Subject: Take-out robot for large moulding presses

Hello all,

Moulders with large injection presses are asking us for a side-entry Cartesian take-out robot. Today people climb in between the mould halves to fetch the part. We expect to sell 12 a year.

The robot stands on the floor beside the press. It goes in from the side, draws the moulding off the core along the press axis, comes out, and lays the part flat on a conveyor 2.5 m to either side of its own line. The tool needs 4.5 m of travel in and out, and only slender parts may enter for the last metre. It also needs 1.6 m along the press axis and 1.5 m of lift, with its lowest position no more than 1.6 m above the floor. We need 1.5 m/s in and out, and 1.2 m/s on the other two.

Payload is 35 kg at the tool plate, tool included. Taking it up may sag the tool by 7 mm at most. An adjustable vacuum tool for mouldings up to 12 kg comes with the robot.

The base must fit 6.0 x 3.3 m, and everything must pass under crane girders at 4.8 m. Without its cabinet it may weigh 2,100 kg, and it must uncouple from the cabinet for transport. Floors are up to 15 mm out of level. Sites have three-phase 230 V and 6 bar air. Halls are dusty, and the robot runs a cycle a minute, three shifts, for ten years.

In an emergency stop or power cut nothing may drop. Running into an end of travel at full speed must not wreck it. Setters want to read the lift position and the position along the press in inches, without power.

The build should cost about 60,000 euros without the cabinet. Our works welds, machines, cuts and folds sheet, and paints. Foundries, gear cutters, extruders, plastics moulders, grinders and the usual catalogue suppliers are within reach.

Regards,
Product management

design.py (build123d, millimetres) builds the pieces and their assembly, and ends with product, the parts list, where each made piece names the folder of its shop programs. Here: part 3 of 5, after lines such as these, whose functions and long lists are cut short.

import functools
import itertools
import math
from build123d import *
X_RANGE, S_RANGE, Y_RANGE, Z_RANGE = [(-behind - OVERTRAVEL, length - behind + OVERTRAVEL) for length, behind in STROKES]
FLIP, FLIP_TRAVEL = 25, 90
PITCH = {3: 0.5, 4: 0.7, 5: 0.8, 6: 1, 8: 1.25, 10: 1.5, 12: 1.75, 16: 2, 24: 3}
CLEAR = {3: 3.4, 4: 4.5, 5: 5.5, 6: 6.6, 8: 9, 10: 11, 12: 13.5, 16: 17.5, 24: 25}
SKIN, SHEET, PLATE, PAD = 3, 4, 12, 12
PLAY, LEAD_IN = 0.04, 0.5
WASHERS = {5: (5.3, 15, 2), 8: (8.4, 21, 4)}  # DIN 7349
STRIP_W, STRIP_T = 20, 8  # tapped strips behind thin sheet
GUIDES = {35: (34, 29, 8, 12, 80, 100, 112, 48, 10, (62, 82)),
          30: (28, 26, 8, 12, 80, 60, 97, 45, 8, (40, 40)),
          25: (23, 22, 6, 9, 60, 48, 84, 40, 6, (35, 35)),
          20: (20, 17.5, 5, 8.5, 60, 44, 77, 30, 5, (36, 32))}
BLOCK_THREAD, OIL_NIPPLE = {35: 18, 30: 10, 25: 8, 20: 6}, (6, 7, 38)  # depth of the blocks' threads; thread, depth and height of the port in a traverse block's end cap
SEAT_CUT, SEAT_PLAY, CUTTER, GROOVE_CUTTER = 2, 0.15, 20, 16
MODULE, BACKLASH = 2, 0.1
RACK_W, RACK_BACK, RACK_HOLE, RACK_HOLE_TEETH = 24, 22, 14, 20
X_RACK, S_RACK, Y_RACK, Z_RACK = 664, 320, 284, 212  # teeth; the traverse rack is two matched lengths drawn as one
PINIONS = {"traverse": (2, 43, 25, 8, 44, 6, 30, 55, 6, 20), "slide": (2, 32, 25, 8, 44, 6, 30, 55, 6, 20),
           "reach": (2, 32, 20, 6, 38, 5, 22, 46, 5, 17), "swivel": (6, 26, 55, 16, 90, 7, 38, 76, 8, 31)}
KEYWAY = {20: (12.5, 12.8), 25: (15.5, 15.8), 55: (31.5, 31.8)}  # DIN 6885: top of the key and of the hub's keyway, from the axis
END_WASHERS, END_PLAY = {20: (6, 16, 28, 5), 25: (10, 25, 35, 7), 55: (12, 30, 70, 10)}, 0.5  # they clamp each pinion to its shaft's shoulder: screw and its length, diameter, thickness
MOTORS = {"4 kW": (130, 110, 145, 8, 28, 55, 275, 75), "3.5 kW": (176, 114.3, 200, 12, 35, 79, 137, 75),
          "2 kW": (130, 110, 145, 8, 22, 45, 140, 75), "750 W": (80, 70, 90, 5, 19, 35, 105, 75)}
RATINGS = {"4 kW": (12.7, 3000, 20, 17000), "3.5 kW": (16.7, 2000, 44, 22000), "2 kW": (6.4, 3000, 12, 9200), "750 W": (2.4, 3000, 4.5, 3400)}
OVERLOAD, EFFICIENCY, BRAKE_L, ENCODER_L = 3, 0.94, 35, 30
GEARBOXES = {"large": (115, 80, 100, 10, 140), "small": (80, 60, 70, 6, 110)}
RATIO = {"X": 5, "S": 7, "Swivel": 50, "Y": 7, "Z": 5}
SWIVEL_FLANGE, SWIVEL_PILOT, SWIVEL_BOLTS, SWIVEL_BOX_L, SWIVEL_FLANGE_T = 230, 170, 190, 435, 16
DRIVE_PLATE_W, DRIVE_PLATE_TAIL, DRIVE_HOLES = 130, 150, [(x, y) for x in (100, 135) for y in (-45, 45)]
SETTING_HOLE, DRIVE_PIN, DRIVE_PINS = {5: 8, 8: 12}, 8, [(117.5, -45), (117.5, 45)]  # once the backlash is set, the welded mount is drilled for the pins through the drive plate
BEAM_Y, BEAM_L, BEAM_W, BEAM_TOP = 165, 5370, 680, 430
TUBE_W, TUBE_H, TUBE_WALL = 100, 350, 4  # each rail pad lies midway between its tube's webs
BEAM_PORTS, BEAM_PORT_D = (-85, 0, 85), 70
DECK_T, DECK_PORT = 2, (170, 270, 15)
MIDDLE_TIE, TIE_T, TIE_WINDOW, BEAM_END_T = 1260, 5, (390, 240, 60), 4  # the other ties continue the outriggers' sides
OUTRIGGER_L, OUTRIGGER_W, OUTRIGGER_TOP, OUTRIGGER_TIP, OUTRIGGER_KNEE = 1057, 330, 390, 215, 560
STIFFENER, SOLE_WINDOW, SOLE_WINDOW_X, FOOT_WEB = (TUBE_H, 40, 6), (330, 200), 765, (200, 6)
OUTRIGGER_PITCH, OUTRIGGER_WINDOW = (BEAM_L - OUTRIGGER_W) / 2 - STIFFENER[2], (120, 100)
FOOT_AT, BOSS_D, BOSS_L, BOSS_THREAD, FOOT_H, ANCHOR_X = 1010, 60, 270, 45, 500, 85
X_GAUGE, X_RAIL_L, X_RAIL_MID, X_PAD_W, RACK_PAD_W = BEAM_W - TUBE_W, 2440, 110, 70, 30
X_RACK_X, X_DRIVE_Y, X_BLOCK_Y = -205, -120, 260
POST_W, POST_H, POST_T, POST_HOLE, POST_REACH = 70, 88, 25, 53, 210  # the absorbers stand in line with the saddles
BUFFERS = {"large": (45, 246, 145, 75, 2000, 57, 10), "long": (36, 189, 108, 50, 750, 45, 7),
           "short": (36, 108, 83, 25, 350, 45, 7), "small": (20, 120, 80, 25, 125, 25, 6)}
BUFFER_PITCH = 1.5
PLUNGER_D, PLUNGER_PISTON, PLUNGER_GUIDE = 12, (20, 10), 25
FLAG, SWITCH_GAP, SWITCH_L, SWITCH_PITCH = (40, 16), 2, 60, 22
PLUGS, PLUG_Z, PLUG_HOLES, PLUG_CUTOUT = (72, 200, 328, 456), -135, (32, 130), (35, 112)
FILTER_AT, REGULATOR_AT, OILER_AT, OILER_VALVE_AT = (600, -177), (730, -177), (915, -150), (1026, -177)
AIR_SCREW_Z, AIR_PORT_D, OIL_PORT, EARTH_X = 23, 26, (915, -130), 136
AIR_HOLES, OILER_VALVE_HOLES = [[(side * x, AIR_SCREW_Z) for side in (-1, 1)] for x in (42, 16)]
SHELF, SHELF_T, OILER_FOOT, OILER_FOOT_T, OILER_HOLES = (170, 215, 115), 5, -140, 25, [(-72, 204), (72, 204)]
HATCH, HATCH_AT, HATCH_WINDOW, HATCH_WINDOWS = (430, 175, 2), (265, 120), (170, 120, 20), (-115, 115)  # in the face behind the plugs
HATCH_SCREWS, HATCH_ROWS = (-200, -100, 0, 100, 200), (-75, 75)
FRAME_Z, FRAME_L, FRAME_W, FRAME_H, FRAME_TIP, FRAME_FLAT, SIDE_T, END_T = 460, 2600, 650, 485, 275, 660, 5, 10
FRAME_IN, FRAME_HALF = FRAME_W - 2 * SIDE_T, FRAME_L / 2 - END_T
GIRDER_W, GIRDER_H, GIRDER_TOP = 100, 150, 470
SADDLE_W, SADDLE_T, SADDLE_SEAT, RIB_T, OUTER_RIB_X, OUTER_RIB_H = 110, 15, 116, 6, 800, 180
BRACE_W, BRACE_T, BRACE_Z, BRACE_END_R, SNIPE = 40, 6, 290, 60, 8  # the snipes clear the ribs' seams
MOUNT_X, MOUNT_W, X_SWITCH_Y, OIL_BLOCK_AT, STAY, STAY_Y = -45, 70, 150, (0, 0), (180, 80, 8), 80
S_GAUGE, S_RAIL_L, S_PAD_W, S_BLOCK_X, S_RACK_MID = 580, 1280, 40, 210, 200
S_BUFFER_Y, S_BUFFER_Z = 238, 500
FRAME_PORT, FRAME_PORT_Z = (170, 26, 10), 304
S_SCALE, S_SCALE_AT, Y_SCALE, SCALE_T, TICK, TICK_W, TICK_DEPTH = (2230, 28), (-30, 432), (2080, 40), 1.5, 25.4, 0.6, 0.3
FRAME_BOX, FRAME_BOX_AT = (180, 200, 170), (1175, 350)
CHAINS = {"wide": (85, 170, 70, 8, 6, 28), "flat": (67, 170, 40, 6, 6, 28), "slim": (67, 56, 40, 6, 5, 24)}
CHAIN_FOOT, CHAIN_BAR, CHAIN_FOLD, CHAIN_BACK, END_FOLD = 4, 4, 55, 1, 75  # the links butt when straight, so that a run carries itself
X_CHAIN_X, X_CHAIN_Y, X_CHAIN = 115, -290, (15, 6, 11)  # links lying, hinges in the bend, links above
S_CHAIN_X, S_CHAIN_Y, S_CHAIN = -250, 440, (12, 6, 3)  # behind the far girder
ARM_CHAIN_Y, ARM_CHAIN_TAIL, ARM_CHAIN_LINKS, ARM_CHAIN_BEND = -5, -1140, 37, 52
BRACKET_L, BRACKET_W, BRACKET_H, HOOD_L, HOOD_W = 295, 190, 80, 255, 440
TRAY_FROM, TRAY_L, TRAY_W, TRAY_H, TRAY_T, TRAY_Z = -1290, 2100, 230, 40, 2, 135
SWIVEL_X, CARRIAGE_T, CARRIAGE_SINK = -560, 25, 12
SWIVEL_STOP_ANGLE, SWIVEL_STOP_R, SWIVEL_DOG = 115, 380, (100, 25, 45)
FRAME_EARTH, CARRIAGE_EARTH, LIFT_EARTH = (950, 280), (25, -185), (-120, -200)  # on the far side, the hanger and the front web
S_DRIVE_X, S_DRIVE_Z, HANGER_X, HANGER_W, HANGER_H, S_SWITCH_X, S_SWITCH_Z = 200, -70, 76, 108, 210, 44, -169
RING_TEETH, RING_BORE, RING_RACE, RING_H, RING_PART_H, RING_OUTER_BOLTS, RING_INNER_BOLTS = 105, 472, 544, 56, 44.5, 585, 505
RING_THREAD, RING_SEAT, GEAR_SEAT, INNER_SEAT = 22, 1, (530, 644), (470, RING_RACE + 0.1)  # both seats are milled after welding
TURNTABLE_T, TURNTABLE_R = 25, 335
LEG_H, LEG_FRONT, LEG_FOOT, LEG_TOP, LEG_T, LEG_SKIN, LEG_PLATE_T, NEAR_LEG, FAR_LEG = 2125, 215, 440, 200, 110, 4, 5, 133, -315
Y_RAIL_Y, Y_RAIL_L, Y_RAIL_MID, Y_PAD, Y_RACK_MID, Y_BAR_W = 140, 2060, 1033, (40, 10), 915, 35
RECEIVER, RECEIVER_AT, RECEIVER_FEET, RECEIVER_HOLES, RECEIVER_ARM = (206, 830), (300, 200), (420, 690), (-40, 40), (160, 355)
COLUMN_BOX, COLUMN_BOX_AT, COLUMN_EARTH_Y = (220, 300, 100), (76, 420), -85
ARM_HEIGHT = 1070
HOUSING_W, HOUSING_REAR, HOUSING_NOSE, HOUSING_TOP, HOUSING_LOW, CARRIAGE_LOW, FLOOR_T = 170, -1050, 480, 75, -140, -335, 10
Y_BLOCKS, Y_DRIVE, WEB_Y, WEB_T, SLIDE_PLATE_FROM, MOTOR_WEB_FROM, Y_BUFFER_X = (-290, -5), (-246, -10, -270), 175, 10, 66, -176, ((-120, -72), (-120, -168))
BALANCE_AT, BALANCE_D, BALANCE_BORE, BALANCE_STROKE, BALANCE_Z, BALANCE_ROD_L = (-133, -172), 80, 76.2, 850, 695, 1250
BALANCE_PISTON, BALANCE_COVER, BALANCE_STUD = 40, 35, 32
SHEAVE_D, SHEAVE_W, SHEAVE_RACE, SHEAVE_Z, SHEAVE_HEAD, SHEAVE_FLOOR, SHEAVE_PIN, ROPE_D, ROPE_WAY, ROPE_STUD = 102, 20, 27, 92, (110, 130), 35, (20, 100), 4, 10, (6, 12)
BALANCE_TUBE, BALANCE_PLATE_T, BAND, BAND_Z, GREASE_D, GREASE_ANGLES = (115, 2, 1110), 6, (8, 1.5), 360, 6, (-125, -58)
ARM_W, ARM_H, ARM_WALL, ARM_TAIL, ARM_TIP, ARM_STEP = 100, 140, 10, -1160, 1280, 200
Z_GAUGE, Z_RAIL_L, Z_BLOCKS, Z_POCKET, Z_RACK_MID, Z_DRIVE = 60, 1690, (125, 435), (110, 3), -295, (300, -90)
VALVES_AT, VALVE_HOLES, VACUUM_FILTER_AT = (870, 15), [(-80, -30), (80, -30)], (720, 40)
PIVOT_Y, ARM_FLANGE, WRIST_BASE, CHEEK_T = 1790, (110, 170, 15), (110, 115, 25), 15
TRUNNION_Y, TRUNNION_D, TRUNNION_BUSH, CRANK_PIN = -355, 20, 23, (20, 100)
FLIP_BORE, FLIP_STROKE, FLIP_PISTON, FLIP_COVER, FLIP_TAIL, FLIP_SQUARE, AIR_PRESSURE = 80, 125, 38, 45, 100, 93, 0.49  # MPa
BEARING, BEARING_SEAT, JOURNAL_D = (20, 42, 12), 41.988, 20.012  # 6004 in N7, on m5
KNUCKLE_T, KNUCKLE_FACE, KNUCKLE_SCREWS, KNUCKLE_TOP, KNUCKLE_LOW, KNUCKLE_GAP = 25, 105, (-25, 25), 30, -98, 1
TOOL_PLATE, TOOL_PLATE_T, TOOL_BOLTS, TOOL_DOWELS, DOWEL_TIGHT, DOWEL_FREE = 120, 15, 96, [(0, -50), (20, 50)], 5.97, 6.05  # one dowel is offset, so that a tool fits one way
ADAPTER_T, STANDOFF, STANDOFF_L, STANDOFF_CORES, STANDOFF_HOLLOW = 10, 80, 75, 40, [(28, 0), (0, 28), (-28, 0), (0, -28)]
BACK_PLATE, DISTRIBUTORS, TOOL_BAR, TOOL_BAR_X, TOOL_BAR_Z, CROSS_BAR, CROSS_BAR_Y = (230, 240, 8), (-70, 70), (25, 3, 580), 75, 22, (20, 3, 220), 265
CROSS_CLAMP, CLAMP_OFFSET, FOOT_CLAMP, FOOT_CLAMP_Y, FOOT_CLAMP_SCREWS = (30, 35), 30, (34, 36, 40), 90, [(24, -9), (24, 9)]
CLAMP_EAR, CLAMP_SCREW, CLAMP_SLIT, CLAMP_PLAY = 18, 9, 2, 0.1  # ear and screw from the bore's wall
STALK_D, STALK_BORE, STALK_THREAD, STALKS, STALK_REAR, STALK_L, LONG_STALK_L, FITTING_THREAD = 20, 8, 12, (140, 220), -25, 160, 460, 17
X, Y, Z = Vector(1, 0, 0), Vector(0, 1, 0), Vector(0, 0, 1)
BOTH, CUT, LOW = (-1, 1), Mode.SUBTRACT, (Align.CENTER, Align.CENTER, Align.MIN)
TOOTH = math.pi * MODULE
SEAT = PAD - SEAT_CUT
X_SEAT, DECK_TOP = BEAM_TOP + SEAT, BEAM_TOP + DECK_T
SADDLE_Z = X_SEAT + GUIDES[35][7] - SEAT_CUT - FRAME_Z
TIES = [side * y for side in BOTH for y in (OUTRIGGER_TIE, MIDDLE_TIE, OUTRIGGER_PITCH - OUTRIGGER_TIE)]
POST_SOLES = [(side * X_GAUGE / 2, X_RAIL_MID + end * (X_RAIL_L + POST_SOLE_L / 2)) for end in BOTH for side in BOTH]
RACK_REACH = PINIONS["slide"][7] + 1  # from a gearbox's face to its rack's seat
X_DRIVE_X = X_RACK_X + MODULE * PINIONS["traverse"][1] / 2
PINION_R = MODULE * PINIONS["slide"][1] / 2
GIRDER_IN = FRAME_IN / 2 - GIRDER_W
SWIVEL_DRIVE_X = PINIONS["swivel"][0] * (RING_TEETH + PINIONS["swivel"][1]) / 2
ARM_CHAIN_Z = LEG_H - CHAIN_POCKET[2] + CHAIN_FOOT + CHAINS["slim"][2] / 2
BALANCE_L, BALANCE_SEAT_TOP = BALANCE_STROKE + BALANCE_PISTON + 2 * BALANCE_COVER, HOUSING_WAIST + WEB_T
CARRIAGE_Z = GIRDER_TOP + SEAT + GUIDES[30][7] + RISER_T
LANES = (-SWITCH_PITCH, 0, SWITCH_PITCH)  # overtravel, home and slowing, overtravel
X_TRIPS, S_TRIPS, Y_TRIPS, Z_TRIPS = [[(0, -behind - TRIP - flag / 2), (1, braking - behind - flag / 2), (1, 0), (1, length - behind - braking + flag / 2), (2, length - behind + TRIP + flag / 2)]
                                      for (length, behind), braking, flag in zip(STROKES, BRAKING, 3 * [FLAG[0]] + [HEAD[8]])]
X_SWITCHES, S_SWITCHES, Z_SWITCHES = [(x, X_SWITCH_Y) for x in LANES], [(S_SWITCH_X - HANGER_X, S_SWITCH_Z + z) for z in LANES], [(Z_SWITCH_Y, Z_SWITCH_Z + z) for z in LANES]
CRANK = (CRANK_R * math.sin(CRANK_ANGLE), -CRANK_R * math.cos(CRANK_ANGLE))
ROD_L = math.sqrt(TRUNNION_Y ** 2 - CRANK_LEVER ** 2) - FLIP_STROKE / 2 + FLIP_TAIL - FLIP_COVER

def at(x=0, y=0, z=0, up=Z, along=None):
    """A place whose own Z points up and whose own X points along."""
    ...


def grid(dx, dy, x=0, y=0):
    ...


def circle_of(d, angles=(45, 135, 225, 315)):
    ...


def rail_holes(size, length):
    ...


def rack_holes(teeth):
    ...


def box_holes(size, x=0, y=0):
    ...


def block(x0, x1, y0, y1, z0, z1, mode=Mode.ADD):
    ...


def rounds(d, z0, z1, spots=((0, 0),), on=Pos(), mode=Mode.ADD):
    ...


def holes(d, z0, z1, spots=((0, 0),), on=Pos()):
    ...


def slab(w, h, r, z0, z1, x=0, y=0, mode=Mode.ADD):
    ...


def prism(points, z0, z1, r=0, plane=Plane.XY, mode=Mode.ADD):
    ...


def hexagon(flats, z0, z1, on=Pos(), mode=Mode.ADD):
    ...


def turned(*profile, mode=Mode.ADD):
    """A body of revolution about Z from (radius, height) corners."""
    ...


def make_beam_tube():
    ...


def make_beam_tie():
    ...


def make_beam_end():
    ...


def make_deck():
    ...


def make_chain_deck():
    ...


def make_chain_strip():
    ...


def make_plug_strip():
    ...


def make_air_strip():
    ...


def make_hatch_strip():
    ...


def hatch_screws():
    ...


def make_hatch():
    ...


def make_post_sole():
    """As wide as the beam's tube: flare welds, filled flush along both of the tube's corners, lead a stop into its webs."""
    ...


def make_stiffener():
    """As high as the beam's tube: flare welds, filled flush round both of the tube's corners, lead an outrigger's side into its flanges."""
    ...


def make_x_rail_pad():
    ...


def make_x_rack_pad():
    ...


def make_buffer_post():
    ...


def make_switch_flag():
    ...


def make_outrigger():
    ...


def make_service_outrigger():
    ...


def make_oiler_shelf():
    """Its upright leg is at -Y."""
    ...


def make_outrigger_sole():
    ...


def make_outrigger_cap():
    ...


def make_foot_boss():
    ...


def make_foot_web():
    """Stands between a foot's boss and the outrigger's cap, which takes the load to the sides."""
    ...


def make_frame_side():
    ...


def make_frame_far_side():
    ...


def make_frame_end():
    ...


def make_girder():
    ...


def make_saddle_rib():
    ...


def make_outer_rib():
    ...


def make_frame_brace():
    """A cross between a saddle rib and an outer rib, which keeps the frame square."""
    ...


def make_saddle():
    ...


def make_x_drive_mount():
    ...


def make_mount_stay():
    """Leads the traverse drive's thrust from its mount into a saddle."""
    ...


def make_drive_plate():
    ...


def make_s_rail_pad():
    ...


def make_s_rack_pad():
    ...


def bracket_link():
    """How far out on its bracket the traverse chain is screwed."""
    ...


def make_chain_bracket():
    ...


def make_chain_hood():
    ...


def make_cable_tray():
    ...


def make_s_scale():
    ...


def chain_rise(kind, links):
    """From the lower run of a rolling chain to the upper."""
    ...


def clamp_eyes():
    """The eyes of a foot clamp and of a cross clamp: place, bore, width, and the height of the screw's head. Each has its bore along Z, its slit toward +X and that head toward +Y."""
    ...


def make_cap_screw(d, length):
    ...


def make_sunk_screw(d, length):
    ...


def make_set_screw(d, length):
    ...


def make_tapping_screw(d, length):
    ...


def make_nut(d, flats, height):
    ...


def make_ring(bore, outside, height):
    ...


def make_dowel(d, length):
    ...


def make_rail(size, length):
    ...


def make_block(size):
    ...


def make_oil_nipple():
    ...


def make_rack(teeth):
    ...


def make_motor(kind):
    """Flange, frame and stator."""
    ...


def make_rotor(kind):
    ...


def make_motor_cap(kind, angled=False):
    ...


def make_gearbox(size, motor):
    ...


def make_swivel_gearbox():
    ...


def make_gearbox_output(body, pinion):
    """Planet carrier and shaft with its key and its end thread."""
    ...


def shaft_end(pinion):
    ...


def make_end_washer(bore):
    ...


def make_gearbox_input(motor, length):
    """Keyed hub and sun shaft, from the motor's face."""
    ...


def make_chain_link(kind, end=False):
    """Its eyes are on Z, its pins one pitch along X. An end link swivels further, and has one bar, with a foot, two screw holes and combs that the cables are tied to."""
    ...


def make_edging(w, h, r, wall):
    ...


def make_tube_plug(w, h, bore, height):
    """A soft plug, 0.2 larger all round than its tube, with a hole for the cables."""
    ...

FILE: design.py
def make_round_plug(d, wall):
    """A soft plug, 0.2 larger all round than its tube's bore, with a head that covers the cut end."""
    with BuildPart() as p:
        rounds(d - 2 * wall + 0.4, -10, 0)
        rounds(d, 0, 3)
        chamfer(p.edges().sort_by(Axis.Z)[0], 0.8)
        fillet(p.edges().sort_by(Axis.Z)[-1], 2)
    return p.part


def make_ring_lug():
    with BuildPart() as p:
        rounds(12, 0, 1)
        block(-3, 3, 0, 20, 0, 1)
        rounds(6, 10, 20, on=at(0, 0, 3.5, Y))
        holes(CLEAR[6], 0, 1)
    return p.part


def make_grommet(d, wall):
    with BuildPart() as p:
        turned((d / 2 - 2.5, -wall - 3), (d / 2 - 0.5, -wall - 3), (d / 2 + 0.8, -wall), (d / 2, -wall), (d / 2, 0), (d / 2 + 3, 0), (d / 2 + 3, 2), (d / 2 - 1, 2), (d / 2 - 2.5, 0))
    return p.part


@functools.cache
def make_switch():
    with BuildPart() as p:
        rounds(12, 0, SWITCH_L - 5)
        rounds(9, 0, SWITCH_L)
    return p.part


def make_buffer(kind):
    """Threaded body, the plunger in its spring, and the head."""
    d, length, body, stroke = BUFFERS[kind][:4]
    with BuildPart() as p:
        rounds(d, 0, body)
        rounds(0.65 * d, body, length)
        rounds(0.8 * d, body + stroke, length)
        chamfer(p.edges().sort_by(Axis.Z)[-1], d / 15)
    return p.part


def make_buffer_body():
    """The lift's absorber; oil and return spring are inside it."""
    (d, _, body, stroke), (piston, length) = BUFFERS["short"][:4], PLUNGER_PISTON
    with BuildPart() as p:
        rounds(d, 0, body)
        holes(PLUNGER_D + PLAY, body - PLUNGER_GUIDE, body)
        holes(piston + PLAY, body - PLUNGER_GUIDE - length - stroke, body - PLUNGER_GUIDE)
    return p.part


def make_buffer_plunger():
    (_, tip, body), (piston, length) = BUFFERS["short"][:3], PLUNGER_PISTON
    with BuildPart() as p:
        rounds(piston, body - PLUNGER_GUIDE - length, body - PLUNGER_GUIDE)
        rounds(PLUNGER_D, body - PLUNGER_GUIDE, tip)
        chamfer(p.edges().sort_by(Axis.Z)[-1], 1)
    return p.part


def make_foot():
    """Its pad has a lug for an M20 floor anchor."""
    with BuildPart() as p:
        slab(ANCHOR_X + 25, 50, 24, 0, 10, (ANCHOR_X + 25) / 2)
        holes(22, 0, 10, [(ANCHOR_X, 0)])
        turned((0, 0), (50, 0), (50, 10), (22, 28), (12, 28), (12, FOOT_H), (0, FOOT_H))
        hexagon(36, 32, 52)
    return p.part


# Bought parts: plugs, boxes and air

def make_plug_base():
    with BuildPart() as p:
        slab(45, 140, 4, 0, 4)
        slab(43, 120, 5, 0, 29)
        for side in BOTH:
            block(-27, 27, side * 50 - 5, side * 50 + 5, 12, 28)  # locking levers
        slab(33, 104, 3, 0, 14, mode=CUT)
        holes(CLEAR[4], 0, 4, grid(*PLUG_HOLES))
    return p.part


def make_plug_hood():
    with BuildPart() as p:
        prism([(-60, 0), (60, 0), (60, 45), (35, 76), (-35, 76), (-60, 45)], -21.5, 21.5, plane=Plane.YZ)
        fillet([e for e in p.edges() if e.center().Z > 1], 4)
        hexagon(36, 76, 86)
        rounds(34, 86, 108)
    return p.part


def make_junction_box(size):
    """An enclosure with its lid, two lugs, and in each side an entry plate that seals and grips the cables."""
    w, h, depth = size
    with BuildPart() as p:
        slab(w, h, 14, depth - 8, depth)
        fillet(p.edges().group_by(Axis.Z)[-1], 5)
        slab(w - 6, h - 6, 6, 0, depth - 8)
        slab(w, h - 18, 0, 4, depth - 10)
        slab(w - 18, h, 0, 4, depth - 10)
        slab(w + 40, 24, 4, 0, 4, 0, -h / 4)
        holes(CLEAR[5], 0, 4, box_holes(size))
    return p.part

def make_splitter():
    with BuildPart() as p:
        slab(50, 56, 4, 0, 9)
        rounds(12, 0, 22, [(0, -18), (0, 0), (0, 18)])
        holes(CLEAR[4], 0, 9, [(-18, 0), (18, 0)])
    return p.part


def make_gland():
    with BuildPart() as p:
        rounds(12, -8, 7)
        hexagon(15, 0, 3.5)
        turned((0, 5.5), (8.4, 5.5), (8.4, 16), (6, 22), (0, 22))
        holes(6.5, -8, 22)
    return p.part


def make_regulator(bowl):
    """Its back on Z = 0 and its knob toward +Y."""
    upright = at(0, 0, 50, Y)
    with BuildPart() as p:
        slab(104, 70, 4, 0, 4)
        slab(66, 64, 6, 0, 84)
        rounds(58, 0, 80, on=upright)
        rounds(48, 80, 145, on=upright)
        rounds(56, -bowl, 0, on=upright)
        rounds(18, -bowl - 24, 0, on=upright)
        rounds(50, 84, 108)  # gauge
        holes(42, 105, 108)
        for side in BOTH:
            hexagon(27, 40, 56, at(0, -12, 50, X * side))  # unions
        rounds(24, -65, 65, on=at(0, -12, 50, X))  # G1/2 ports
        holes(CLEAR[5], 0, 4, AIR_HOLES)
    return p.part


def make_oiler():
    """Foot, lid, tie rods and pump."""
    upright = at(0, 0, 125, Y)
    with BuildPart() as p:
        block(-SHELF[0] / 2, SHELF[0] / 2, OILER_FOOT, OILER_FOOT + OILER_FOOT_T, 12, SHELF[1])
        rounds(184, -115, -85, on=upright)
        rounds(190, 50, 78, on=upright)
        rounds(130, 78, 92, on=upright)
        rounds(36, 92, 108, [(20, 35)], upright)  # filler cap
        rounds(10, -85, 90, circle_of(174), upright)
        for x, y in circle_of(174):
            hexagon(13, 78, 86, upright * Pos(x, y))
        rounds(44, -115, -35, on=at(118, 0, 175, Y))
        block(80, 140, OILER_FOOT, OILER_FOOT + OILER_FOOT_T, 150, 200)
        holes(CLEAR[5], 0, OILER_FOOT_T, OILER_HOLES, at(0, OILER_FOOT + OILER_FOOT_T, 0, -Y))
    return p.part


def make_oiler_valve():
    with BuildPart() as p:
        slab(48, 80, 5, 0, 25, 0, 6)
        slab(40, 46, 4, 25, 100, 0, -8)  # solenoid
        holes(CLEAR[5], 0, 25, OILER_VALVE_HOLES)
    return p.part


def make_receiver():
    """Upright, its two feet toward +X and a port at each end."""
    d, length = RECEIVER
    with BuildPart() as p:
        rounds(d, 0, length)
        fillet(p.edges().filter_by(GeomType.CIRCLE), 55)
        rounds(32, -20, length + 40)
        for z in RECEIVER_FEET:
            block(d / 2 - 3, d / 2 + 7, -55, 55, z - 20, z + 20)
            holes(8, d / 2 - 3, d, [(y, z) for y in RECEIVER_HOLES], at(up=X))
    return p.part


def make_valve_terminal():
    with BuildPart() as p:
        slab(180, 90, 4, 0, 8)
        for x in (-44, 0, 44):
            slab(40, 86, 3, 8, 48, x)
            slab(30, 34, 3, 10, 42, x, 58)  # solenoids
        rounds(22, 70, 170, on=at(0, 0, 26, Y))  # the ejector's silencer
        rounds(44, 48, 66, [(0, 25)])  # vacuum gauge with switch
        holes(CLEAR[5], 0, 8, VALVE_HOLES)
    return p.part


def make_vacuum_filter():
    with BuildPart() as p:
        rounds(6, -8, 0)
        rounds(20, 0, 10)
        rounds(40, -40, 40, on=at(0, 0, 26, X))
        rounds(16, -52, 52, on=at(0, 0, 26, X))
    return p.part


def make_distributor():
    with BuildPart() as p:
        rounds(8, -8, 0)
        slab(44, 24, 3, 0, 24)
    return p.part


def make_fitting():
    with BuildPart() as p:
        rounds(STALK_THREAD, -FITTING_THREAD, 0)
        hexagon(19, 0, 8)
        rounds(13, 8, 22)
        holes(5, -FITTING_THREAD, 22)
    return p.part


def make_cup():
    with BuildPart() as p:
        turned((2.5, -14), (STALK_THREAD / 2, -14), (STALK_THREAD / 2, 0), (9, 0), (9, 10), (19, 16), (11, 22), (25, 34), (23, 35), (8, 22), (2.5, 12))
    return p.part


def make_balance_barrel():
    with BuildPart() as p:
        rounds(BALANCE_D, 0, BALANCE_L)
        chamfer(p.edges().filter_by(GeomType.CIRCLE), 1)
        rounds(16, BALANCE_L, BALANCE_L + BALANCE_STUD)
        holes(BALANCE_BORE, BALANCE_COVER, BALANCE_L - BALANCE_COVER)
        holes(25 + PLAY, 0, BALANCE_COVER)
        holes(10, 0, BALANCE_COVER, [(0, 28)])  # breather
    return p.part


def make_grease_point():
    """A stud, a nipple toward -Y and a push-in port on top."""
    with BuildPart() as p:
        rounds(6, -8, 0)
        hexagon(14, 0, 16)
        rounds(6.5, 0, 16, on=at(0, 0, 8, -Y))
        rounds(11, 16, 26)
    return p.part


def make_band():
    """A cable tie round the balance tube, and round the grease line on +X."""
    (w, t), r, line = BAND, BALANCE_TUBE[0] / 2, GREASE_D / 2
    leaves = math.degrees(math.acos((r - line) / (r + line)))
    with BuildPart() as p:
        for out, mode in ((t, Mode.ADD), (0, CUT)):
            on_tube, on_line = circle_of(2 * (r + out), (leaves, 180, -leaves)), [(x + r + line, y) for x, y in circle_of(2 * (line + out), (-leaves, 0, leaves))]
            with BuildSketch():
                with BuildLine():
                    for arc, other in ((on_tube, on_line), (on_line, on_tube)):
                        ThreePointArc(*arc)
                        Line(arc[-1], other[0])
                make_face()
            extrude(amount=w, dir=Z, mode=mode)
        block(-r - 7, -r - t / 2, -5, 5, -1, w + 1)
    return p.part


def sheave_race(play):
    """One side of the sheave's row of balls, drawn as a rib on the inner ring."""
    r = SHEAVE_RACE / 2 + play
    return [(r + 2, 1), (r, 3)]


def make_sheave():
    """With its bearing's outer ring."""
    rim, half = SHEAVE_D / 2, BEARING[2] / 2
    side = [*sheave_race(0.1), (SHEAVE_RACE / 2 + 0.1, half), (rim + 3, half), (rim + 3, 4), (rim - ROPE_D / 2, 1.5)]
    with BuildPart() as p:
        turned(*side, *[(r, -z) for r, z in reversed(side)])
    return p.part


def make_sheave_inner_ring():
    """Its long ends keep the sheave off the slot's walls."""
    half = SHEAVE_W / 2 - 0.3
    side = [*sheave_race(0), (SHEAVE_RACE / 2, half), (SHEAVE_PIN[0] / 2, half)]
    with BuildPart() as p:
        turned(*side, *[(r, -z) for r, z in reversed(side)])
    return p.part


def make_rope_end():
    with BuildPart() as p:
        rounds(ROPE_STUD[0], -ROPE_STUD[1], 0)
        hexagon(10, 0, 8)
        rounds(7.5, 8, 55)
    return p.part


def make_balance_rod():
    """The air comes in at its foot, toward +X, and rises through it."""
    with BuildPart() as p:
        rounds(12, -20, 0)
        slab(36, 36, 4, 0, 40)
        rounds(25, 0, BALANCE_ROD_L)
        rounds(BALANCE_BORE - PLAY, BALANCE_ROD_L - BALANCE_PISTON, BALANCE_ROD_L)
        holes(15, 10, BALANCE_ROD_L)
        holes(14, 0, 18, on=at(0, 0, 20, X))
    return p.part


def make_flip_barrel():
    """ISO 15552, along Z from its trunnions."""
    inner, nose = WRIST_BASE[0] / 2 - 0.2, FLIP_STROKE + FLIP_PISTON + 2 * FLIP_COVER - FLIP_TAIL
    with BuildPart() as p:
        slab(FLIP_SQUARE - 5, FLIP_SQUARE - 5, 14, -FLIP_TAIL, nose)
        slab(FLIP_SQUARE, FLIP_SQUARE, 8, -FLIP_TAIL, 35 - FLIP_TAIL)
        slab(FLIP_SQUARE, FLIP_SQUARE, 8, nose - 35, nose)
        rounds(45, nose, nose + 30)
        slab(2 * inner, 2 * inner, 14, -14, 14)
        rounds(TRUNNION_D - PLAY, -inner - TRUNNION_D, inner + TRUNNION_D, on=at(up=X))
        holes(FLIP_BORE, FLIP_COVER - FLIP_TAIL, nose - FLIP_COVER)
        holes(25 + PLAY, 0, nose + 30)
    return p.part


def make_flip_rod():
    """Piston, rod and eye, the eye on X. The eye's thread sets the tool square, and the nut locks it."""
    with BuildPart() as p:
        rounds(FLIP_BORE - PLAY, -ROD_L, FLIP_PISTON - ROD_L)
        rounds(25, -ROD_L, -77)
        hexagon(30, -87, -62, Rot(0, 0, 30))
        rounds(24, -62, -18)
        rounds(50, -12.5, 12.5, on=at(up=X))
        holes(CRANK_PIN[0] + PLAY, -12.5, 12.5, on=at(up=X))
    return p.part


# How the chains lie

def folds(count, start, each, total):
    """The angle at each hinge of a chain that begins to bend start links from its first hinge."""
    return [each * max(0, min(k + 1, start + total / each) - max(k, start)) for k in range(count)]


def reaching(goal, pitch, lie, u, v):
    """The folds lie(u, v) that bring a chain's end to its goal, from a first guess of u and v."""
    def miss(u, v):
        return sum(pitch * 1j ** (heading / 90) for heading in itertools.accumulate(lie(u, v))) - goal

    for _ in range(60):
        off = miss(u, v)
        a, b = (miss(u + 0.01, v) - off) / 0.01, (miss(u, v + 0.01) - off) / 0.01
        turn = (a.conjugate() * b).imag
        u, v = u - 0.5 * (off.conjugate() * b).imag / turn, v - 0.5 * (a.conjugate() * off).imag / turn
    return lie(u, v)


def rolling(kind, links, travel=0):
    """The folds of a rolling chain whose free end has moved away from the bend by travel."""
    pitch, (lying, bent, above) = CHAINS[kind][0], links
    goal = complex((lying - above) * pitch - travel, chain_rise(kind, links))
    return reaching(goal, pitch, lambda start, each: folds(sum(links) - 1, start, each, 180), lying - travel / (2 * pitch), 180 / bent)


def hanging(lift=0, reach=0):
    """The folds of the arm's chain: it slopes from the crosshead, turns, and runs to the arm's tail."""
    pitch, _, h = CHAINS["slim"][:3]
    goal = complex(ARM_CHAIN_Y - ARM_CHAIN_TAIL - reach, ARM_CHAIN_Z - h / 2 - CHAIN_FOOT - ARM_HEIGHT + ARM_H / 2 - ARM_WALL - lift)
    return reaching(goal, pitch, lambda slope, start: [slope, *folds(ARM_CHAIN_LINKS, start, ARM_CHAIN_BEND, 180 - slope)[1:]], 25, 0.7 * ARM_CHAIN_LINKS)


def laid(first, pitch, angles):
    """The places of a chain's links from its first hinge, and last the place of its free end."""
    places = []
    for angle in angles:
        places.append(first * Rot(0, 0, angle))
        first = places[-1] * Pos(pitch, 0, 0)
    return places + [first]


if __name__ == "__main__":
    STEEL, ALU, GEAR_STEEL = "mild steel S235", "aluminium 6061-T6", "alloy steel 42CrMo4"
    WHITE, ORANGE, BLACK, BLUE, GREY = "#eeeee8 paint", "#ff7f32 paint", "#1e1e20 paint", "#2f7fe0 paint", "#b4b6b8 paint"
    pieces, bodies, placed = {}, {"base": []}, {}

    def made(make, finish, material=STEEL, **more):
        return make(), {"folder": make.__name__[5:], "material": material, "finish": finish, **more}

    def bought(solid, name, finish=None, material=None, grams=None, threads=None):
        return solid, {k: v for k, v in dict(bought=name, finish=finish, material=material, grams=grams, threads=threads).items() if v}

    def thread(d, z0, z1, spots=((0, 0),), male=False, pitch=None, face=Pos()):
        return [{"male": male, "d": d, "pitch": pitch or PITCH[d], "from": list((face * Pos(x, y, z0)).position), "to": list((face * Pos(x, y, z1)).position)} for x, y in spots]

    def copies(name, body, piece, *places):
        """Places a piece, and books its copies on their body (or each on its own of a list of bodies)."""
        solid, pieces[name] = piece
        for k, place in enumerate(places):
            placed.setdefault(name, []).append(place)
            bodies.setdefault(body if isinstance(body, str) else body[k], []).append(f"{name}-{len(placed[name])}")
        return [place * solid for place in places]

    def on(name, spots=((0, 0),), z=0, up=Z):
        """Places on every copy of a piece, in that piece's coordinates."""
        return [place * at(x, y, z, up) for place in placed[name] for x, y in spots]

    def cap(d, length):
        return bought(make_cap_screw(d, length), f"ISO4762 M{d}x{length}")

    def sunk(d, length):
        return bought(make_sunk_screw(d, length), f"ISO10642 M{d}x{length}")

    def grub(d, length):
        return bought(make_set_screw(d, length), f"ISO4026 M{d}x{length}")

    def rail(size, length):
        return bought(make_rail(size, length), f"profile guide rail size {size} x {length}", "#7d7668 steel" if size > 25 else "steel", "steel")

    def rail_screws(name, size, length):
        return on(name, [(x, 0) for x in rail_holes(size, length)], GUIDES[size][1] - GUIDES[size][3])

    def runner(size):
        (length, h, screw, pattern), (d, depth, z) = GUIDES[size][6:], OIL_NIPPLE
        threads = thread(screw, h, h - BLOCK_THREAD[size], grid(*pattern)) + thread(d, 0, -depth, face=at(length / 2, 0, z, X)) * (size == 35)
        return bought(make_block(size), f"linear guide ball block size {size} with wipers", "steel", "steel", {35: 1560, 30: 880, 25: 510, 20: 300}[size], threads)

    def rack(teeth):
        return bought(make_rack(teeth), f"hardened rack module 2, 24 x 24 x {teeth * TOOTH:.0f}", "blackened steel", "steel")

    def rack_screws(name, teeth):
        return on(name, [(x, -RACK_HOLE) for x in rack_holes(teeth)], RACK_W - 7)

    def buffer_thread(kind, length, spots=((0, 0),), male=False):
        return thread(BUFFERS[kind][0], 0, length, spots, male, BUFFER_PITCH)

    def buffer(kind, plunger=False, fixing=""):
        d, _, body, stroke, joules = BUFFERS[kind][:5]
        name, grams = f"hydraulic shock absorber M{d} x 1.5, stroke {stroke}, {joules} J{fixing}", {"large": 1600, "long": 700, "short": 490, "small": 170}[kind]
        if plunger:
            return bought(make_buffer_plunger(), name, "chrome", "steel", 70)
        return bought(make_buffer_body() if kind == "short" else make_buffer(kind), name, "blackened steel", "steel", grams, buffer_thread(kind, body, male=True))

    def buffer_nut(kind):
        d, *_, outside, height = BUFFERS[kind]
        return bought(make_ring(d, outside, height), f"round lock nut M{d} x 1.5", "blackened steel", "steel", None, buffer_thread(kind, height))

    def link(kind, end=False):
        pitch, w, h = CHAINS[kind][:3]
        return bought(make_chain_link(kind, end), f"energy chain {w} x {h}, pitch {pitch}", "#38383a plastic", "PA6-GF30")

    def grommet(d, wall):
        return bought(make_grommet(d, wall), f"push-in cable grommet for a {d} hole", "black rubber", "rubber EPDM")

    def edging(size, wall):
        return bought(make_edging(*size, wall), "push-on edge trim for a {} x {} opening".format(*size), "black rubber", "rubber EPDM")

    def tube_plug(w, h, wall, bore, height=0):
        return bought(make_tube_plug(w - 2 * wall, h - 2 * wall, bore, height), f"soft plug for tube {h} x {w} x {wall}, with a cable hole", "black rubber", "rubber EPDM")

    def round_plug(d, wall):
        return bought(make_round_plug(d, wall), f"soft end plug for tube {d} x {wall}", "grey rubber", "rubber EPDM")

    def washer(d):
        return bought(make_ring(*WASHERS[d]), f"heavy washer DIN 7349 for M{d}", "zinc steel", "steel")

    def drive_pin(length):
        return bought(make_ring(DRIVE_PIN - 3, DRIVE_PIN + PLAY, length), f"spring pin ISO 8752 {DRIVE_PIN} x {length}", "blackened steel", "spring steel")

    def dowel(d, length):
        return bought(make_dowel(d, length), f"ISO2338 {d}x{length}")

    def tapping(d, length):
        return bought(make_tapping_screw(d, length), f"TAPPING {d}x{length}")

    def junction_box(size, grams):
        return bought(make_junction_box(size), "terminal box {} x {} x {}, IP65, with terminals, earth bar, air unions and cable gland plates".format(*size), BLACK, "aluminium", grams)

    # Each servo axis: motor, gearbox, pinion, the body that carries them, and the turn of the motor's plugs
    SERVOS = {"X": ("3.5 kW", "large", "traverse", "frame", -90), "S": ("2 kW", "large", "slide", "carriage", -90), "Swivel": ("4 kW", "swivel", "swivel", "column", 180),
              "Y": ("4 kW", "large", "slide", "lift", 0), "Z": ("750 W", "small", "reach", "lift", -90)}

    def motor(axis, part):
        kind = SERVOS[axis][0]
        flange, (_, rpm, brake, grams) = MOTORS[kind][0], RATINGS[kind]
        name = f"AC servo motor {kind} 230 V {rpm} rpm with absolute encoder and 24 V {brake} N m brake"
        return {"stator": bought(make_motor(kind), name, "#38383c paint", "aluminium", 0.58 * grams),
                "rotor": bought(make_rotor(kind), name, "steel", "steel", 0.21 * grams),
                "brake": bought(make_ring(12.5, 0.75 * flange, BRAKE_L), name, "zinc steel", "steel", 0.12 * grams),
                "encoder": bought(make_ring(12.5, 0.45 * flange, ENCODER_L), name, "black plastic", "aluminium", 0.02 * grams),
                "cap": bought(make_motor_cap(kind, axis == "Y"), name, BLUE if kind == "4 kW" else BLACK, "aluminium", 0.07 * grams)}[part]

    def gearbox_length(axis):
        return SWIVEL_BOX_L if axis == "Swivel" else GEARBOXES[SERVOS[axis][1]][4]

    def gearbox(axis, part):
        kind, size, wheel, _, _ = SERVOS[axis]
        length, (_, _, circle, screw) = gearbox_length(axis), MOTORS[kind][:4]
        threads = thread(screw, -length, 2 * screw + 2 - length, circle_of(circle))
        if size == "swivel":
            case, body, grams = make_swivel_gearbox(), SWIVEL_PILOT, 32000
        else:
            body, _, circle, screw, _ = GEARBOXES[size]
            case, grams = make_gearbox(size, kind), {"large": 6200, "small": 2200}[size]
            threads += thread(screw, 0, -2 * screw, circle_of(circle))
        name = f"planetary gearbox size {body}, {RATIO[axis]}:1"
        bore, end = PINIONS[wheel][2], shaft_end(wheel)
        screw, reach, d, t = END_WASHERS[bore]
        return {"case": bought(case, name, BLACK, "steel", 0.7 * grams, threads),
                "output": bought(make_gearbox_output(body, wheel), name, "steel", "steel", None, thread(screw, end, end - reach)),
                "input": bought(make_gearbox_input(kind, length), name, "steel", "steel"),
                "washer": bought(make_end_washer(bore), f"countersunk shaft end washer {d} x {t} for M{screw}", "blackened steel", "steel"),
                "screw": sunk(screw, reach)}[part]

    # The links' own frames
    BASE, FRAME = Pos(0, BEAM_Y, 0), Pos(0, 0, FRAME_Z)
    CARRIAGE = FRAME * Pos(SWIVEL_X, 0, CARRIAGE_Z)
    RING = CARRIAGE * Pos(0, 0, CARRIAGE_T - RING_SEAT)
    COLUMN = RING * Pos(0, 0, RING_H - RING_SEAT + TURNTABLE_T)
    LIFT = COLUMN * Pos(0, 0, ARM_HEIGHT)
    WRIST = LIFT * Pos(0, PIVOT_Y, 0)
    HAND = WRIST * Rot(-FLIP, 0, 0)
    TOOL = HAND * at(0, KNUCKLE_FACE + TOOL_PLATE_T, 0, Y, -X)
    BARS = TOOL * Pos(0, 0, ADAPTER_T + STANDOFF_L + BACK_PLATE[2])
    OUTRIGGERS = [BASE * at(side * BEAM_W / 2, k * OUTRIGGER_PITCH, OUTRIGGER_TOP, Z, X * side) for side in (1, -1) for k in (0, -1, 1)]
    SERVICE, SERVICE_BACK = [OUTRIGGERS[0] * at(0, side * OUTRIGGER_W / 2, 0, Y * side) for side in BOTH]
    ARM_SIDE = LIFT * at(ARM_W / 2, 0, 0, X)

    # The gearboxes' faces, and the racks: pitch line on X, teeth toward +Y, seat on Z = 0
    DRIVE = {"X": at(X_DRIVE_X, X_DRIVE_Y, X_SEAT + RACK_REACH, -Z),
             "S": CARRIAGE * at(S_DRIVE_X, GIRDER_IN - SEAT - RACK_REACH, S_DRIVE_Z, Y, -X),
             "Swivel": COLUMN * at(SWIVEL_DRIVE_X, 0, 0, -Z),
             "Y": LIFT * at(*Y_DRIVE, Y),
             "Z": LIFT * at(-HOUSING_W / 2 - PLATE, *Z_DRIVE, X)}
    RACKS = {"X": BASE * at(X_RACK_X, 0, X_SEAT, Z, -Y),
             "S": CARRIAGE * at(S_RACK_MID - SWIVEL_X, GIRDER_IN - SEAT, S_DRIVE_Z - PINION_R, -Y),
             "Y": COLUMN * at(Y_DRIVE[0] - PINION_R, Y_DRIVE[1] + RACK_REACH, Y_RACK_MID, -Y, -Z),
             "Z": LIFT * at(-ARM_W / 2, Z_RACK_MID, Z_DRIVE[1] + PINION_R, -X)}
    CORNERS = [(side * X_GAUGE / 2, end) for end in BOTH for side in BOTH]
    EARTHS = {"base": SERVICE * Pos(EARTH_X, PLUG_Z - PLUG_HOLES[1] / 2),
              "column": COLUMN * at(FAR_LEG - LEG_T, COLUMN_EARTH_Y, COLUMN_BOX_AT[1] - COLUMN_BOX[1] / 4, -X, -Y),
              "frame": FRAME * at(FRAME_EARTH[0], FRAME_W / 2, FRAME_EARTH[1], Y, Z),
              "carriage": CARRIAGE * at(HANGER_X + CARRIAGE_EARTH[0], GIRDER_IN - SEAT - RACK_REACH + PLATE, CARRIAGE_EARTH[1], -Y, Z),
              "lift": LIFT * at(LIFT_EARTH[0], WEB_Y + WEB_T, LIFT_EARTH[1], Y, -Z)}
    SWIVEL_STOPS = [(side, CARRIAGE * Rot(0, 0, side * SWIVEL_STOP_ANGLE)) for side in BOTH]
    PLUNGERS = ["lower plunger 1", "lower plunger 2", "upper plunger 1", "upper plunger 2"]

    def meshed(axis):
        """A gearbox's face, turned by less than a tooth so that its pinion meshes."""
        if axis == "Swivel":
            return DRIVE[axis]
        teeth, seen = PINIONS[SERVOS[axis][2]][1], DRIVE[axis].inverse() * RACKS[axis]
        toward, rolled = -seen.y_axis.direction, seen.inverse().position.X / (MODULE * teeth / 2)
        angle = math.degrees(math.atan2(toward.Y, toward.X) - rolled * seen.z_axis.direction.Z)
        return DRIVE[axis] * Rot(0, 0, math.remainder(angle, 360 / teeth))

    def on_motor(axis, behind=None):
        """The motor's face, or a place so far behind its frame."""
        face = DRIVE[axis] * Pos(0, 0, -gearbox_length(axis)) * Rot(0, 0, SERVOS[axis][4])
        return face if behind is None else face * Pos(0, 0, -MOTORS[SERVOS[axis][0]][6] - behind)

    def motor_screws(axis):
        _, _, circle, screw = MOTORS[SERVOS[axis][0]][:4]
        return on(f"{axis} motor", circle_of(circle), -1.5 * screw, -Z)

    def on_key(axis, length):
        wheel = PINIONS[SERVOS[axis][2]]
        return meshed(axis) * at(KEYWAY[wheel[2]][0] + length, 0, wheel[9], X)

    # The chains: each link that folds is a body of its own between the two end links
    OVER, stand = Rot(180, 0, 0), {kind: CHAINS[kind][2] / 2 + CHAIN_FOOT for kind in CHAINS}

    def chain_folds(x=0, s=0, lift=0, reach=0):
        return {"X chain": rolling("wide", X_CHAIN, x), "S chain": rolling("flat", S_CHAIN, s), "Arm chain": hanging(lift, reach)}

    FOLDS = chain_folds()
    FIRST = {"X chain": at(X_CHAIN_X, X_CHAIN_Y, DECK_TOP + stand["wide"], -X, -Y),
             "S chain": FRAME * at(S_CHAIN_X, S_CHAIN_Y, TRAY_Z + TRAY_T + stand["flat"], Y, -X),
             "Arm chain": COLUMN * at(0, ARM_CHAIN_Y, ARM_CHAIN_Z, X, -Y)}
    ENDS = {"X chain": ("base", "frame", CHAINS["wide"][0]), "S chain": ("frame", "carriage", CHAINS["flat"][0]), "Arm chain": ("column", "arm", CHAINS["slim"][0])}
    LINKS = {name: [FIRST[name] * Pos(-ENDS[name][2], 0, 0), *laid(FIRST[name], ENDS[name][2], FOLDS[name])] for name in ENDS}
    CARRIERS = {name: [ENDS[name][0], *(f"{name} {k + 1}" for k in range(len(FOLDS[name]))), ENDS[name][1]] for name in ENDS}
    (x_fixed, x_free), (s_fixed, s_free), (arm_fixed, arm_free) = ([(LINKS[name][k] * Pos(ENDS[name][2] / 2, 0, 0)).position for k in (0, -1)] for name in LINKS)

    def chain_screws(name, kind):
        pitch, _, h, _, _, spacing = CHAINS[kind]
        return [place * at(pitch / 2, CHAIN_BAR - h / 2, side * spacing / 2, Y) for place in placed[name] for side in BOTH]

    # The tool frame: the stalks from the middle outward, the long ones last, and the clamps of the stalks and of the cross bars
    STALK_SPOTS = [(side, end, y) for y in STALKS for side in (1, -1) for end in BOTH]
    STALK_PLACES = [BARS * Pos(side * (TOOL_BAR_X + CLAMP_OFFSET), end * y, STALK_REAR) for side, end, y in STALK_SPOTS]
    CLAMPS = [BARS * at(side * TOOL_BAR_X, end * y, TOOL_BAR_Z, Z * side * end, X * side) for side, end, y in STALK_SPOTS]
    CLAMPS += [BARS * at(side * TOOL_BAR_X, end * CROSS_BAR_Y, TOOL_BAR_Z, X * end, -Z) for side in (1, -1) for end in BOTH]

    def pinch_screws(name, kind):
        eye, d, _, head = clamp_eyes()[kind]
        return [place * eye * at(d / 2 + CLAMP_SCREW, head, 0, Y) for place in placed[name]]

    # The flip cylinder points from its trunnions at the crank pin
    trunnion, crank_pin = (WRIST * Pos(0, TRUNNION_Y, 0)).position, (HAND * Pos(0, *CRANK)).position
    stroke, rod_out = (crank_pin - trunnion).normalized(), (crank_pin - trunnion).length - ROD_L + FLIP_TAIL - FLIP_COVER

    switch = bought(make_switch(), "inductive proximity switch M12, 24 V PNP", "chrome", "brass", 30, thread(12, 0, SWITCH_L - 5, male=True, pitch=1))
    switch_nut = bought(make_nut(12, 18, 6), "ISO4035 M12x1")
    drive_plate, flag = made(make_drive_plate, "blackened steel"), PAD + SWITCH_GAP
    SLEWING, BALANCER = "slewing ring bearing 640 x 472 x 56, 105 teeth module 6", f"low-friction air cylinder {BALANCE_BORE} x {BALANCE_STROKE}, fed through its hollow rod"
    SHEAVE = f"wire rope sheave {SHEAVE_D} for {ROPE_D} mm rope, on a sealed ball bearing with bore {SHEAVE_PIN[0]}"
    FLIPPER, PLUG, OILER = f"pneumatic cylinder {FLIP_BORE} x {FLIP_STROKE}, cushioned, with trunnions, rod eye and two reed switches", "modular plug connector size 24 B, 500 V, 100 A power contacts, with earth contact", "pneumatic single-shot lubricator with 2 l reservoir"

    assembly = Compound(children=[
        *copies("Beam tube", "base", made(make_beam_tube, WHITE), *[BASE * at(side * (BEAM_W - TUBE_W) / 2, 0, BEAM_TOP - TUBE_H / 2, Z, Y) for side in BOTH]),  # Beam tube
        *copies("Beam tie", "base", made(make_beam_tie, WHITE), *[BASE * at(0, y + TIE_T / 2, BEAM_TOP - TUBE_H / 2, -Y) for y in TIES]),  # Beam tie
        *copies("Beam end", "base", made(make_beam_end, WHITE), *[BASE * at(0, side * BEAM_L / 2, BEAM_TOP - TUBE_H / 2, Y * side) for side in BOTH]),  # Beam end
        *copies("Deck", "base", made(make_deck, WHITE), BASE * Pos(0, 0, BEAM_TOP)),  # Deck
        *copies("Chain deck", "base", made(make_chain_deck, WHITE), BASE * Pos(0, 0, BEAM_TOP)),  # Chain deck
        *copies("Deck strip", "base", made(make_chain_strip, WHITE), Pos(X_CHAIN_X, x_fixed.Y, BEAM_TOP - STRIP_T)),  # Deck strip
        *copies("X rail pad", "base", made(make_x_rail_pad, WHITE), *[BASE * at(x, X_RAIL_MID + end * X_RAIL_L / 2, X_SEAT, Z, Y) for x, end in CORNERS]),  # X rail pad
        *copies("X rack pad", "base", made(make_x_rack_pad, WHITE), *[RACKS["X"] * Pos(end * X_RACK * TOOTH / 4, 0) for end in BOTH]),  # X rack pad
        *copies("Post sole", "base", made(make_post_sole, WHITE), *[BASE * Pos(x, y, BEAM_TOP) for x, y in POST_SOLES]),  # Post sole

        *copies("Buffer post", "base", made(make_buffer_post, WHITE), *[at(x, X_RANGE[end > 0] + end * (FRAME_W / 2 + POST_REACH), BEAM_TOP + PAD, Y * end, X * -end) for x, end in CORNERS]),  # Buffer post
        *copies("X flag", "base", made(make_switch_flag, WHITE), *[at(MOUNT_X + LANES[k], X_SWITCH_Y + travel, DECK_TOP, Z, Y) for k, travel in X_TRIPS]),  # X flag
        *copies("Beam grommet", "base", grommet(BEAM_PORT_D, TUBE_WALL), *[placed["Beam tube"][1] * at(x, side * TUBE_W / 2, 0, Y * side) for side in BOTH for x in BEAM_PORTS]),  # Beam grommet
        *copies("Deck edging", "base", edging(DECK_PORT, DECK_T), BASE * Pos(X_CHAIN_X, 0, DECK_TOP)),  # Deck edging
        *copies("Service outrigger", "base", made(make_service_outrigger, WHITE), OUTRIGGERS[0]),  # Service outrigger
        *copies("Outrigger", "base", made(make_outrigger, WHITE), *OUTRIGGERS[1:]),  # Outrigger
        *copies("Outrigger sole", "base", made(make_outrigger_sole, WHITE), *OUTRIGGERS),  # Outrigger sole
        *copies("Outrigger cap", "base", made(make_outrigger_cap, WHITE), *[place * at(OUTRIGGER_L, 0, 0, X) for place in OUTRIGGERS]),  # Outrigger cap
        *copies("Stiffener", "base", made(make_stiffener, WHITE), *[place * at(STIFFENER[1] / 2, side * OUTRIGGER_W / 2, BEAM_TOP - TUBE_H / 2 - OUTRIGGER_TOP, Y * side, Z) for place in OUTRIGGERS for side in BOTH]),  # Stiffener
        *copies("Plug strip", "base", made(make_plug_strip, WHITE), *[SERVICE * Pos(0, PLUG_Z + side * PLUG_HOLES[1] / 2, -SKIN - STRIP_T) for side in BOTH]),  # Plug strip
        *copies("Air strip", "base", made(make_air_strip, WHITE), SERVICE * Pos(0, FILTER_AT[1] + AIR_SCREW_Z, -SKIN - STRIP_T)),  # Air strip
        *copies("Hatch strip", "base", made(make_hatch_strip, WHITE), *[SERVICE_BACK * Pos(HATCH_AT[0], HATCH_AT[1] + y, -SKIN - STRIP_T) for y in HATCH_ROWS]),  # Hatch strip
        *copies("Hatch", "base", made(make_hatch, WHITE), SERVICE_BACK * Pos(*HATCH_AT)),  # Hatch
        *copies("Hatch screw", "base", cap(6, 12), *on("Hatch", hatch_screws(), HATCH[2])),  # Hatch screw
        *copies("Oiler shelf", "base", made(make_oiler_shelf, WHITE), SERVICE * Pos(*OILER_AT) * at(SHELF[0] / 2, OILER_FOOT - SHELF_T, SHELF[1], Y, -X)),  # Oiler shelf
        *copies("Foot boss", "base", made(make_foot_boss, WHITE, threads=thread(24, 0, BOSS_THREAD)), *[place * Pos(FOOT_AT, 0, -SKIN - BOSS_L) for place in OUTRIGGERS]),  # Foot boss
        *copies("Foot web", "base", made(make_foot_web, WHITE), *[place * at((FOOT_AT + BOSS_D / 2 + OUTRIGGER_L) / 2, -FOOT_WEB[1] / 2, -OUTRIGGER_TIP / 2, Y, Z) for place in OUTRIGGERS]),  # Foot web
        *copies("Levelling foot", "base", bought(make_foot(), "bolt-down levelling foot M24 x 450, pad 100", "zinc steel", "steel", None, thread(24, 55, FOOT_H, male=True)), *[place * Pos(FOOT_AT, 0, -OUTRIGGER_TOP) for place in OUTRIGGERS]),  # Levelling foot
        *copies("Foot washer", "base", bought(make_ring(CLEAR[24], 72, 5), "large washer 25 x 72 x 5", "zinc steel", "steel"), *on("Levelling foot", z=OUTRIGGER_TOP)),  # Foot washer
        *copies("Foot nut", "base", bought(make_nut(24, 36, 21.5), "ISO4032 M24"), *on("Foot washer", z=5)),  # Foot nut
        *copies("X rail", "base", rail(35, X_RAIL_L), *placed["X rail pad"]),  # X rail
        *copies("X rail screw", "base", cap(8, 25), *rail_screws("X rail", 35, X_RAIL_L)),  # X rail screw
        *copies("X rack", "base", rack(X_RACK), RACKS["X"]),  # X rack
        *copies("X rack screw", "base", cap(6, 25), *rack_screws("X rack", X_RACK)),  # X rack screw
        *copies("X buffer", "base", buffer("large"), *on("Buffer post", [(0, POST_HOLE)], BUFFERS["large"][1] - POST_REACH, -Z)),  # X buffer
        *copies("X buffer nut", "base", buffer_nut("large"), *on("Buffer post", [(0, POST_HOLE)], 0, -Z), *on("Buffer post", [(0, POST_HOLE)], POST_T)),  # X buffer nut
        *copies("Plug base", "base", bought(make_plug_base(), PLUG, GREY, "aluminium", 330), *[SERVICE * Pos(x, PLUG_Z) for x in PLUGS]),  # Plug base
        *copies("Plug screw", "base", cap(4, 12), *on("Plug base", grid(*PLUG_HOLES), 4)),  # Plug screw
        *copies("Plug hood", "base", bought(make_plug_hood(), PLUG, GREY, "aluminium", 420), *on("Plug base", z=29)),  # Plug hood
        *copies("Filter regulator", "base", bought(make_regulator(135), "air filter regulator G1/2 with gauge and lockable shut-off and exhaust valve, 10 bar", "#3a3e3c paint", "aluminium", 900), SERVICE * Pos(*FILTER_AT)),  # Filter regulator
        *copies("Balance regulator", "base", bought(make_regulator(90), "precision air regulator G1/2 with gauge and through supply, 10 bar", BLACK, "aluminium", 800), SERVICE * Pos(*REGULATOR_AT)),  # Balance regulator
        *copies("Oiler", "base", bought(make_oiler(), OILER, "#55564f paint", "aluminium", 3800), SERVICE * Pos(*OILER_AT)),  # Oiler
        *copies("Oiler bowl", "base", bought(make_ring(150, 160, 135), OILER, "#4a2c12 plastic", "PC", 400), SERVICE * Pos(*OILER_AT) * at(0, -85, 125, Y)),  # Oiler bowl
        *copies("Oiler screw", "base", cap(5, 30), *[placed["Oiler"][0] * at(x, OILER_FOOT + OILER_FOOT_T, out, Y) for x, out in OILER_HOLES]),  # Oiler screw
        *copies("Oil grommet", "base", grommet(12, SKIN), SERVICE * Pos(*OIL_PORT)),  # Oil grommet
        *copies("Oiler valve", "base", bought(make_oiler_valve(), "3/2 solenoid valve 24 V 3 W", BLACK, "aluminium", 350), SERVICE * Pos(*OILER_VALVE_AT)),  # Oiler valve
        *copies("Oiler valve screw", "base", cap(5, 35), *on("Oiler valve", OILER_VALVE_HOLES, 25)),  # Oiler valve screw
        *copies("Regulator screw", "base", cap(5, 12), *on("Filter regulator", AIR_HOLES, 4), *on("Balance regulator", AIR_HOLES, 4)),  # Regulator screw

        *copies("X block", "frame", runner(35), *[at(x, y, X_SEAT, Z, Y * -y) for x, y in grid(X_GAUGE, 2 * X_BLOCK_Y)]),  # X block
        *copies("Oil nipple", "frame", bought(make_oil_nipple(), "push-in fitting M6 for 4 mm tube", "brass", "brass", None, thread(OIL_NIPPLE[0], 0, 2 - OIL_NIPPLE[1], male=True)), *[place * at(GUIDES[35][6] / 2, 0, OIL_NIPPLE[2], X) for place in placed["X block"]]),  # Oil nipple
        *copies("Saddle", "frame", made(make_saddle, ORANGE), *[FRAME * at(side * X_GAUGE / 2, 0, SADDLE_Z, Z, Y * side) for side in BOTH]),  # Saddle
        *copies("X block screw", "frame", cap(10, 30), *on("X block", grid(*GUIDES[35][9]), GUIDES[35][7] + SADDLE_T - SEAT_CUT)),  # X block screw
        *copies("Frame side", "frame", made(make_frame_side, ORANGE), FRAME * at(0, -FRAME_IN / 2, 0, -Y)),  # Frame side
        *copies("Frame far side", "frame", made(make_frame_far_side, ORANGE), FRAME * at(0, FRAME_W / 2, 0, -Y)),  # Frame far side
        *copies("Frame end", "frame", made(make_frame_end, ORANGE, threads=buffer_thread("long", END_T, [(side * S_BUFFER_Y, S_BUFFER_Z) for side in BOTH])), *[FRAME * at(side * FRAME_HALF, 0, 0, X * side, Y * side) for side in BOTH]),  # Frame end
        *copies("Girder", "frame", made(make_girder, ORANGE), *[FRAME * Pos(0, side * (GIRDER_IN + GIRDER_W / 2), GIRDER_TOP - GIRDER_H / 2) for side in BOTH]),  # Girder
        *copies("Saddle rib", "frame", made(make_saddle_rib, ORANGE), *[FRAME * at((side * X_GAUGE - RIB_T) / 2, 0, GIRDER_TOP - GIRDER_H, X) for side in BOTH]),  # Saddle rib
        *copies("Outer rib", "frame", made(make_outer_rib, ORANGE), *[FRAME * at(side * OUTER_RIB_X - RIB_T / 2, 0, GIRDER_TOP - GIRDER_H, X) for side in BOTH]),  # Outer rib
        *copies("Frame brace", "frame", made(make_frame_brace, ORANGE), *[FRAME * Pos(side * (X_GAUGE / 2 + OUTER_RIB_X) / 2, 0, BRACE_Z) for side in BOTH]),  # Frame brace
        *copies("X drive mount", "frame", made(make_x_drive_mount, ORANGE, threads=thread(12, 0, PLATE, X_SWITCHES, pitch=1)), Pos(MOUNT_X, 0, X_SEAT + RACK_REACH - 2 * PLATE)),  # X drive mount
        *copies("Mount stay", "frame", made(make_mount_stay, ORANGE), Pos((SADDLE_W - X_GAUGE + STAY[0]) / 2, STAY_Y, X_SEAT + RACK_REACH - PLATE)),  # Mount stay
        *copies("S rail pad", "frame", made(make_s_rail_pad, ORANGE), *[FRAME * Pos(x, y, GIRDER_TOP + SEAT) for x, y in grid(S_RAIL_L, S_GAUGE)]),  # S rail pad
        *copies("S rack pad", "frame", made(make_s_rack_pad, ORANGE), RACKS["S"]),  # S rack pad
        *copies("S flag", "frame", made(make_switch_flag, ORANGE), *[CARRIAGE * at(S_SWITCH_X + travel, GIRDER_IN, S_SWITCH_Z - LANES[k], -Y) for k, travel in S_TRIPS]),  # S flag
        *copies("Chain bracket", "frame", made(make_chain_bracket, ORANGE), at(X_CHAIN_X, -FRAME_W / 2, x_free.Z - stand["wide"] - SHEET, Z, -Y)),  # Chain bracket
        *copies("Chain hood", "frame", made(make_chain_hood, ORANGE), *on("Chain bracket", z=BRACKET_H)),  # Chain hood
        *copies("Cable tray", "frame", made(make_cable_tray, ORANGE), FRAME * Pos(TRAY_FROM, S_CHAIN_Y, TRAY_Z)),  # Cable tray
        *copies("Tray strip", "frame", made(make_chain_strip, ORANGE), FRAME * at(s_fixed.X, S_CHAIN_Y, TRAY_Z - STRIP_T, Z, Y)),  # Tray strip
        *copies("Bracket strip", "frame", made(make_chain_strip, ORANGE), placed["Chain bracket"][0] * at(bracket_link(), 0, -STRIP_T, Z, Y)),  # Bracket strip
        *copies("Frame edging", "frame", edging(FRAME_PORT, SIDE_T), *[FRAME * at(X_CHAIN_X, side * FRAME_IN / 2, FRAME_PORT_Z, Y * -side) for side in BOTH]),  # Frame edging
        *copies("Oil block", "frame", bought(make_distributor(), "four-way oil metering block with M8 stud", "brass", "brass", 150, thread(8, 0, -8, male=True)), *on("X drive mount", [OIL_BLOCK_AT], PLATE)),  # Oil block
        *copies("S scale", "frame", made(make_s_scale, "aluminium", "aluminium 5052-H32"), FRAME * at(S_SCALE_AT[0], -FRAME_W / 2, S_SCALE_AT[1], -Y)),  # S scale
        *copies("S rail", "frame", rail(30, S_RAIL_L), *placed["S rail pad"]),  # S rail
        *copies("S rail screw", "frame", cap(8, 22), *rail_screws("S rail", 30, S_RAIL_L)),  # S rail screw
        *copies("S rack", "frame", rack(S_RACK), RACKS["S"]),  # S rack
        *copies("S rack screw", "frame", cap(6, 25), *rack_screws("S rack", S_RACK)),  # S rack screw
        *copies("S buffer", "frame", buffer("long"), *[FRAME * at(end * FRAME_L / 2, side * S_BUFFER_Y, S_BUFFER_Z, X * -end) for end in BOTH for side in BOTH]),  # S buffer
        *copies("S buffer nut", "frame", buffer_nut("long"), *on("S buffer", z=END_T)),  # S buffer nut
        *copies("Frame box", "frame", junction_box(FRAME_BOX, 2200), FRAME * at(FRAME_BOX_AT[0], FRAME_W / 2, FRAME_BOX_AT[1], Y, -X)),  # Frame box
        *copies("Frame box screw", "frame", cap(5, 10), *on("Frame box", box_holes(FRAME_BOX), 4)),  # Frame box screw
        *copies("X switch", "frame", switch, *[Pos(MOUNT_X + x, X_SWITCH_Y, DECK_TOP + flag) for x in LANES]),  # X switch
        *copies("X switch nut", "frame", switch_nut, *on("X drive mount", X_SWITCHES, PLATE)),  # X switch nut
        *copies("X drive plate", "frame", drive_plate, DRIVE["X"]),  # X drive plate
        *copies("X drive washer", "frame", washer(8), *on("X drive plate", DRIVE_HOLES, 0, -Z)),  # X drive washer
        *copies("X drive screw", "frame", cap(8, 25), *on("X drive washer", z=WASHERS[8][2])),  # X drive screw
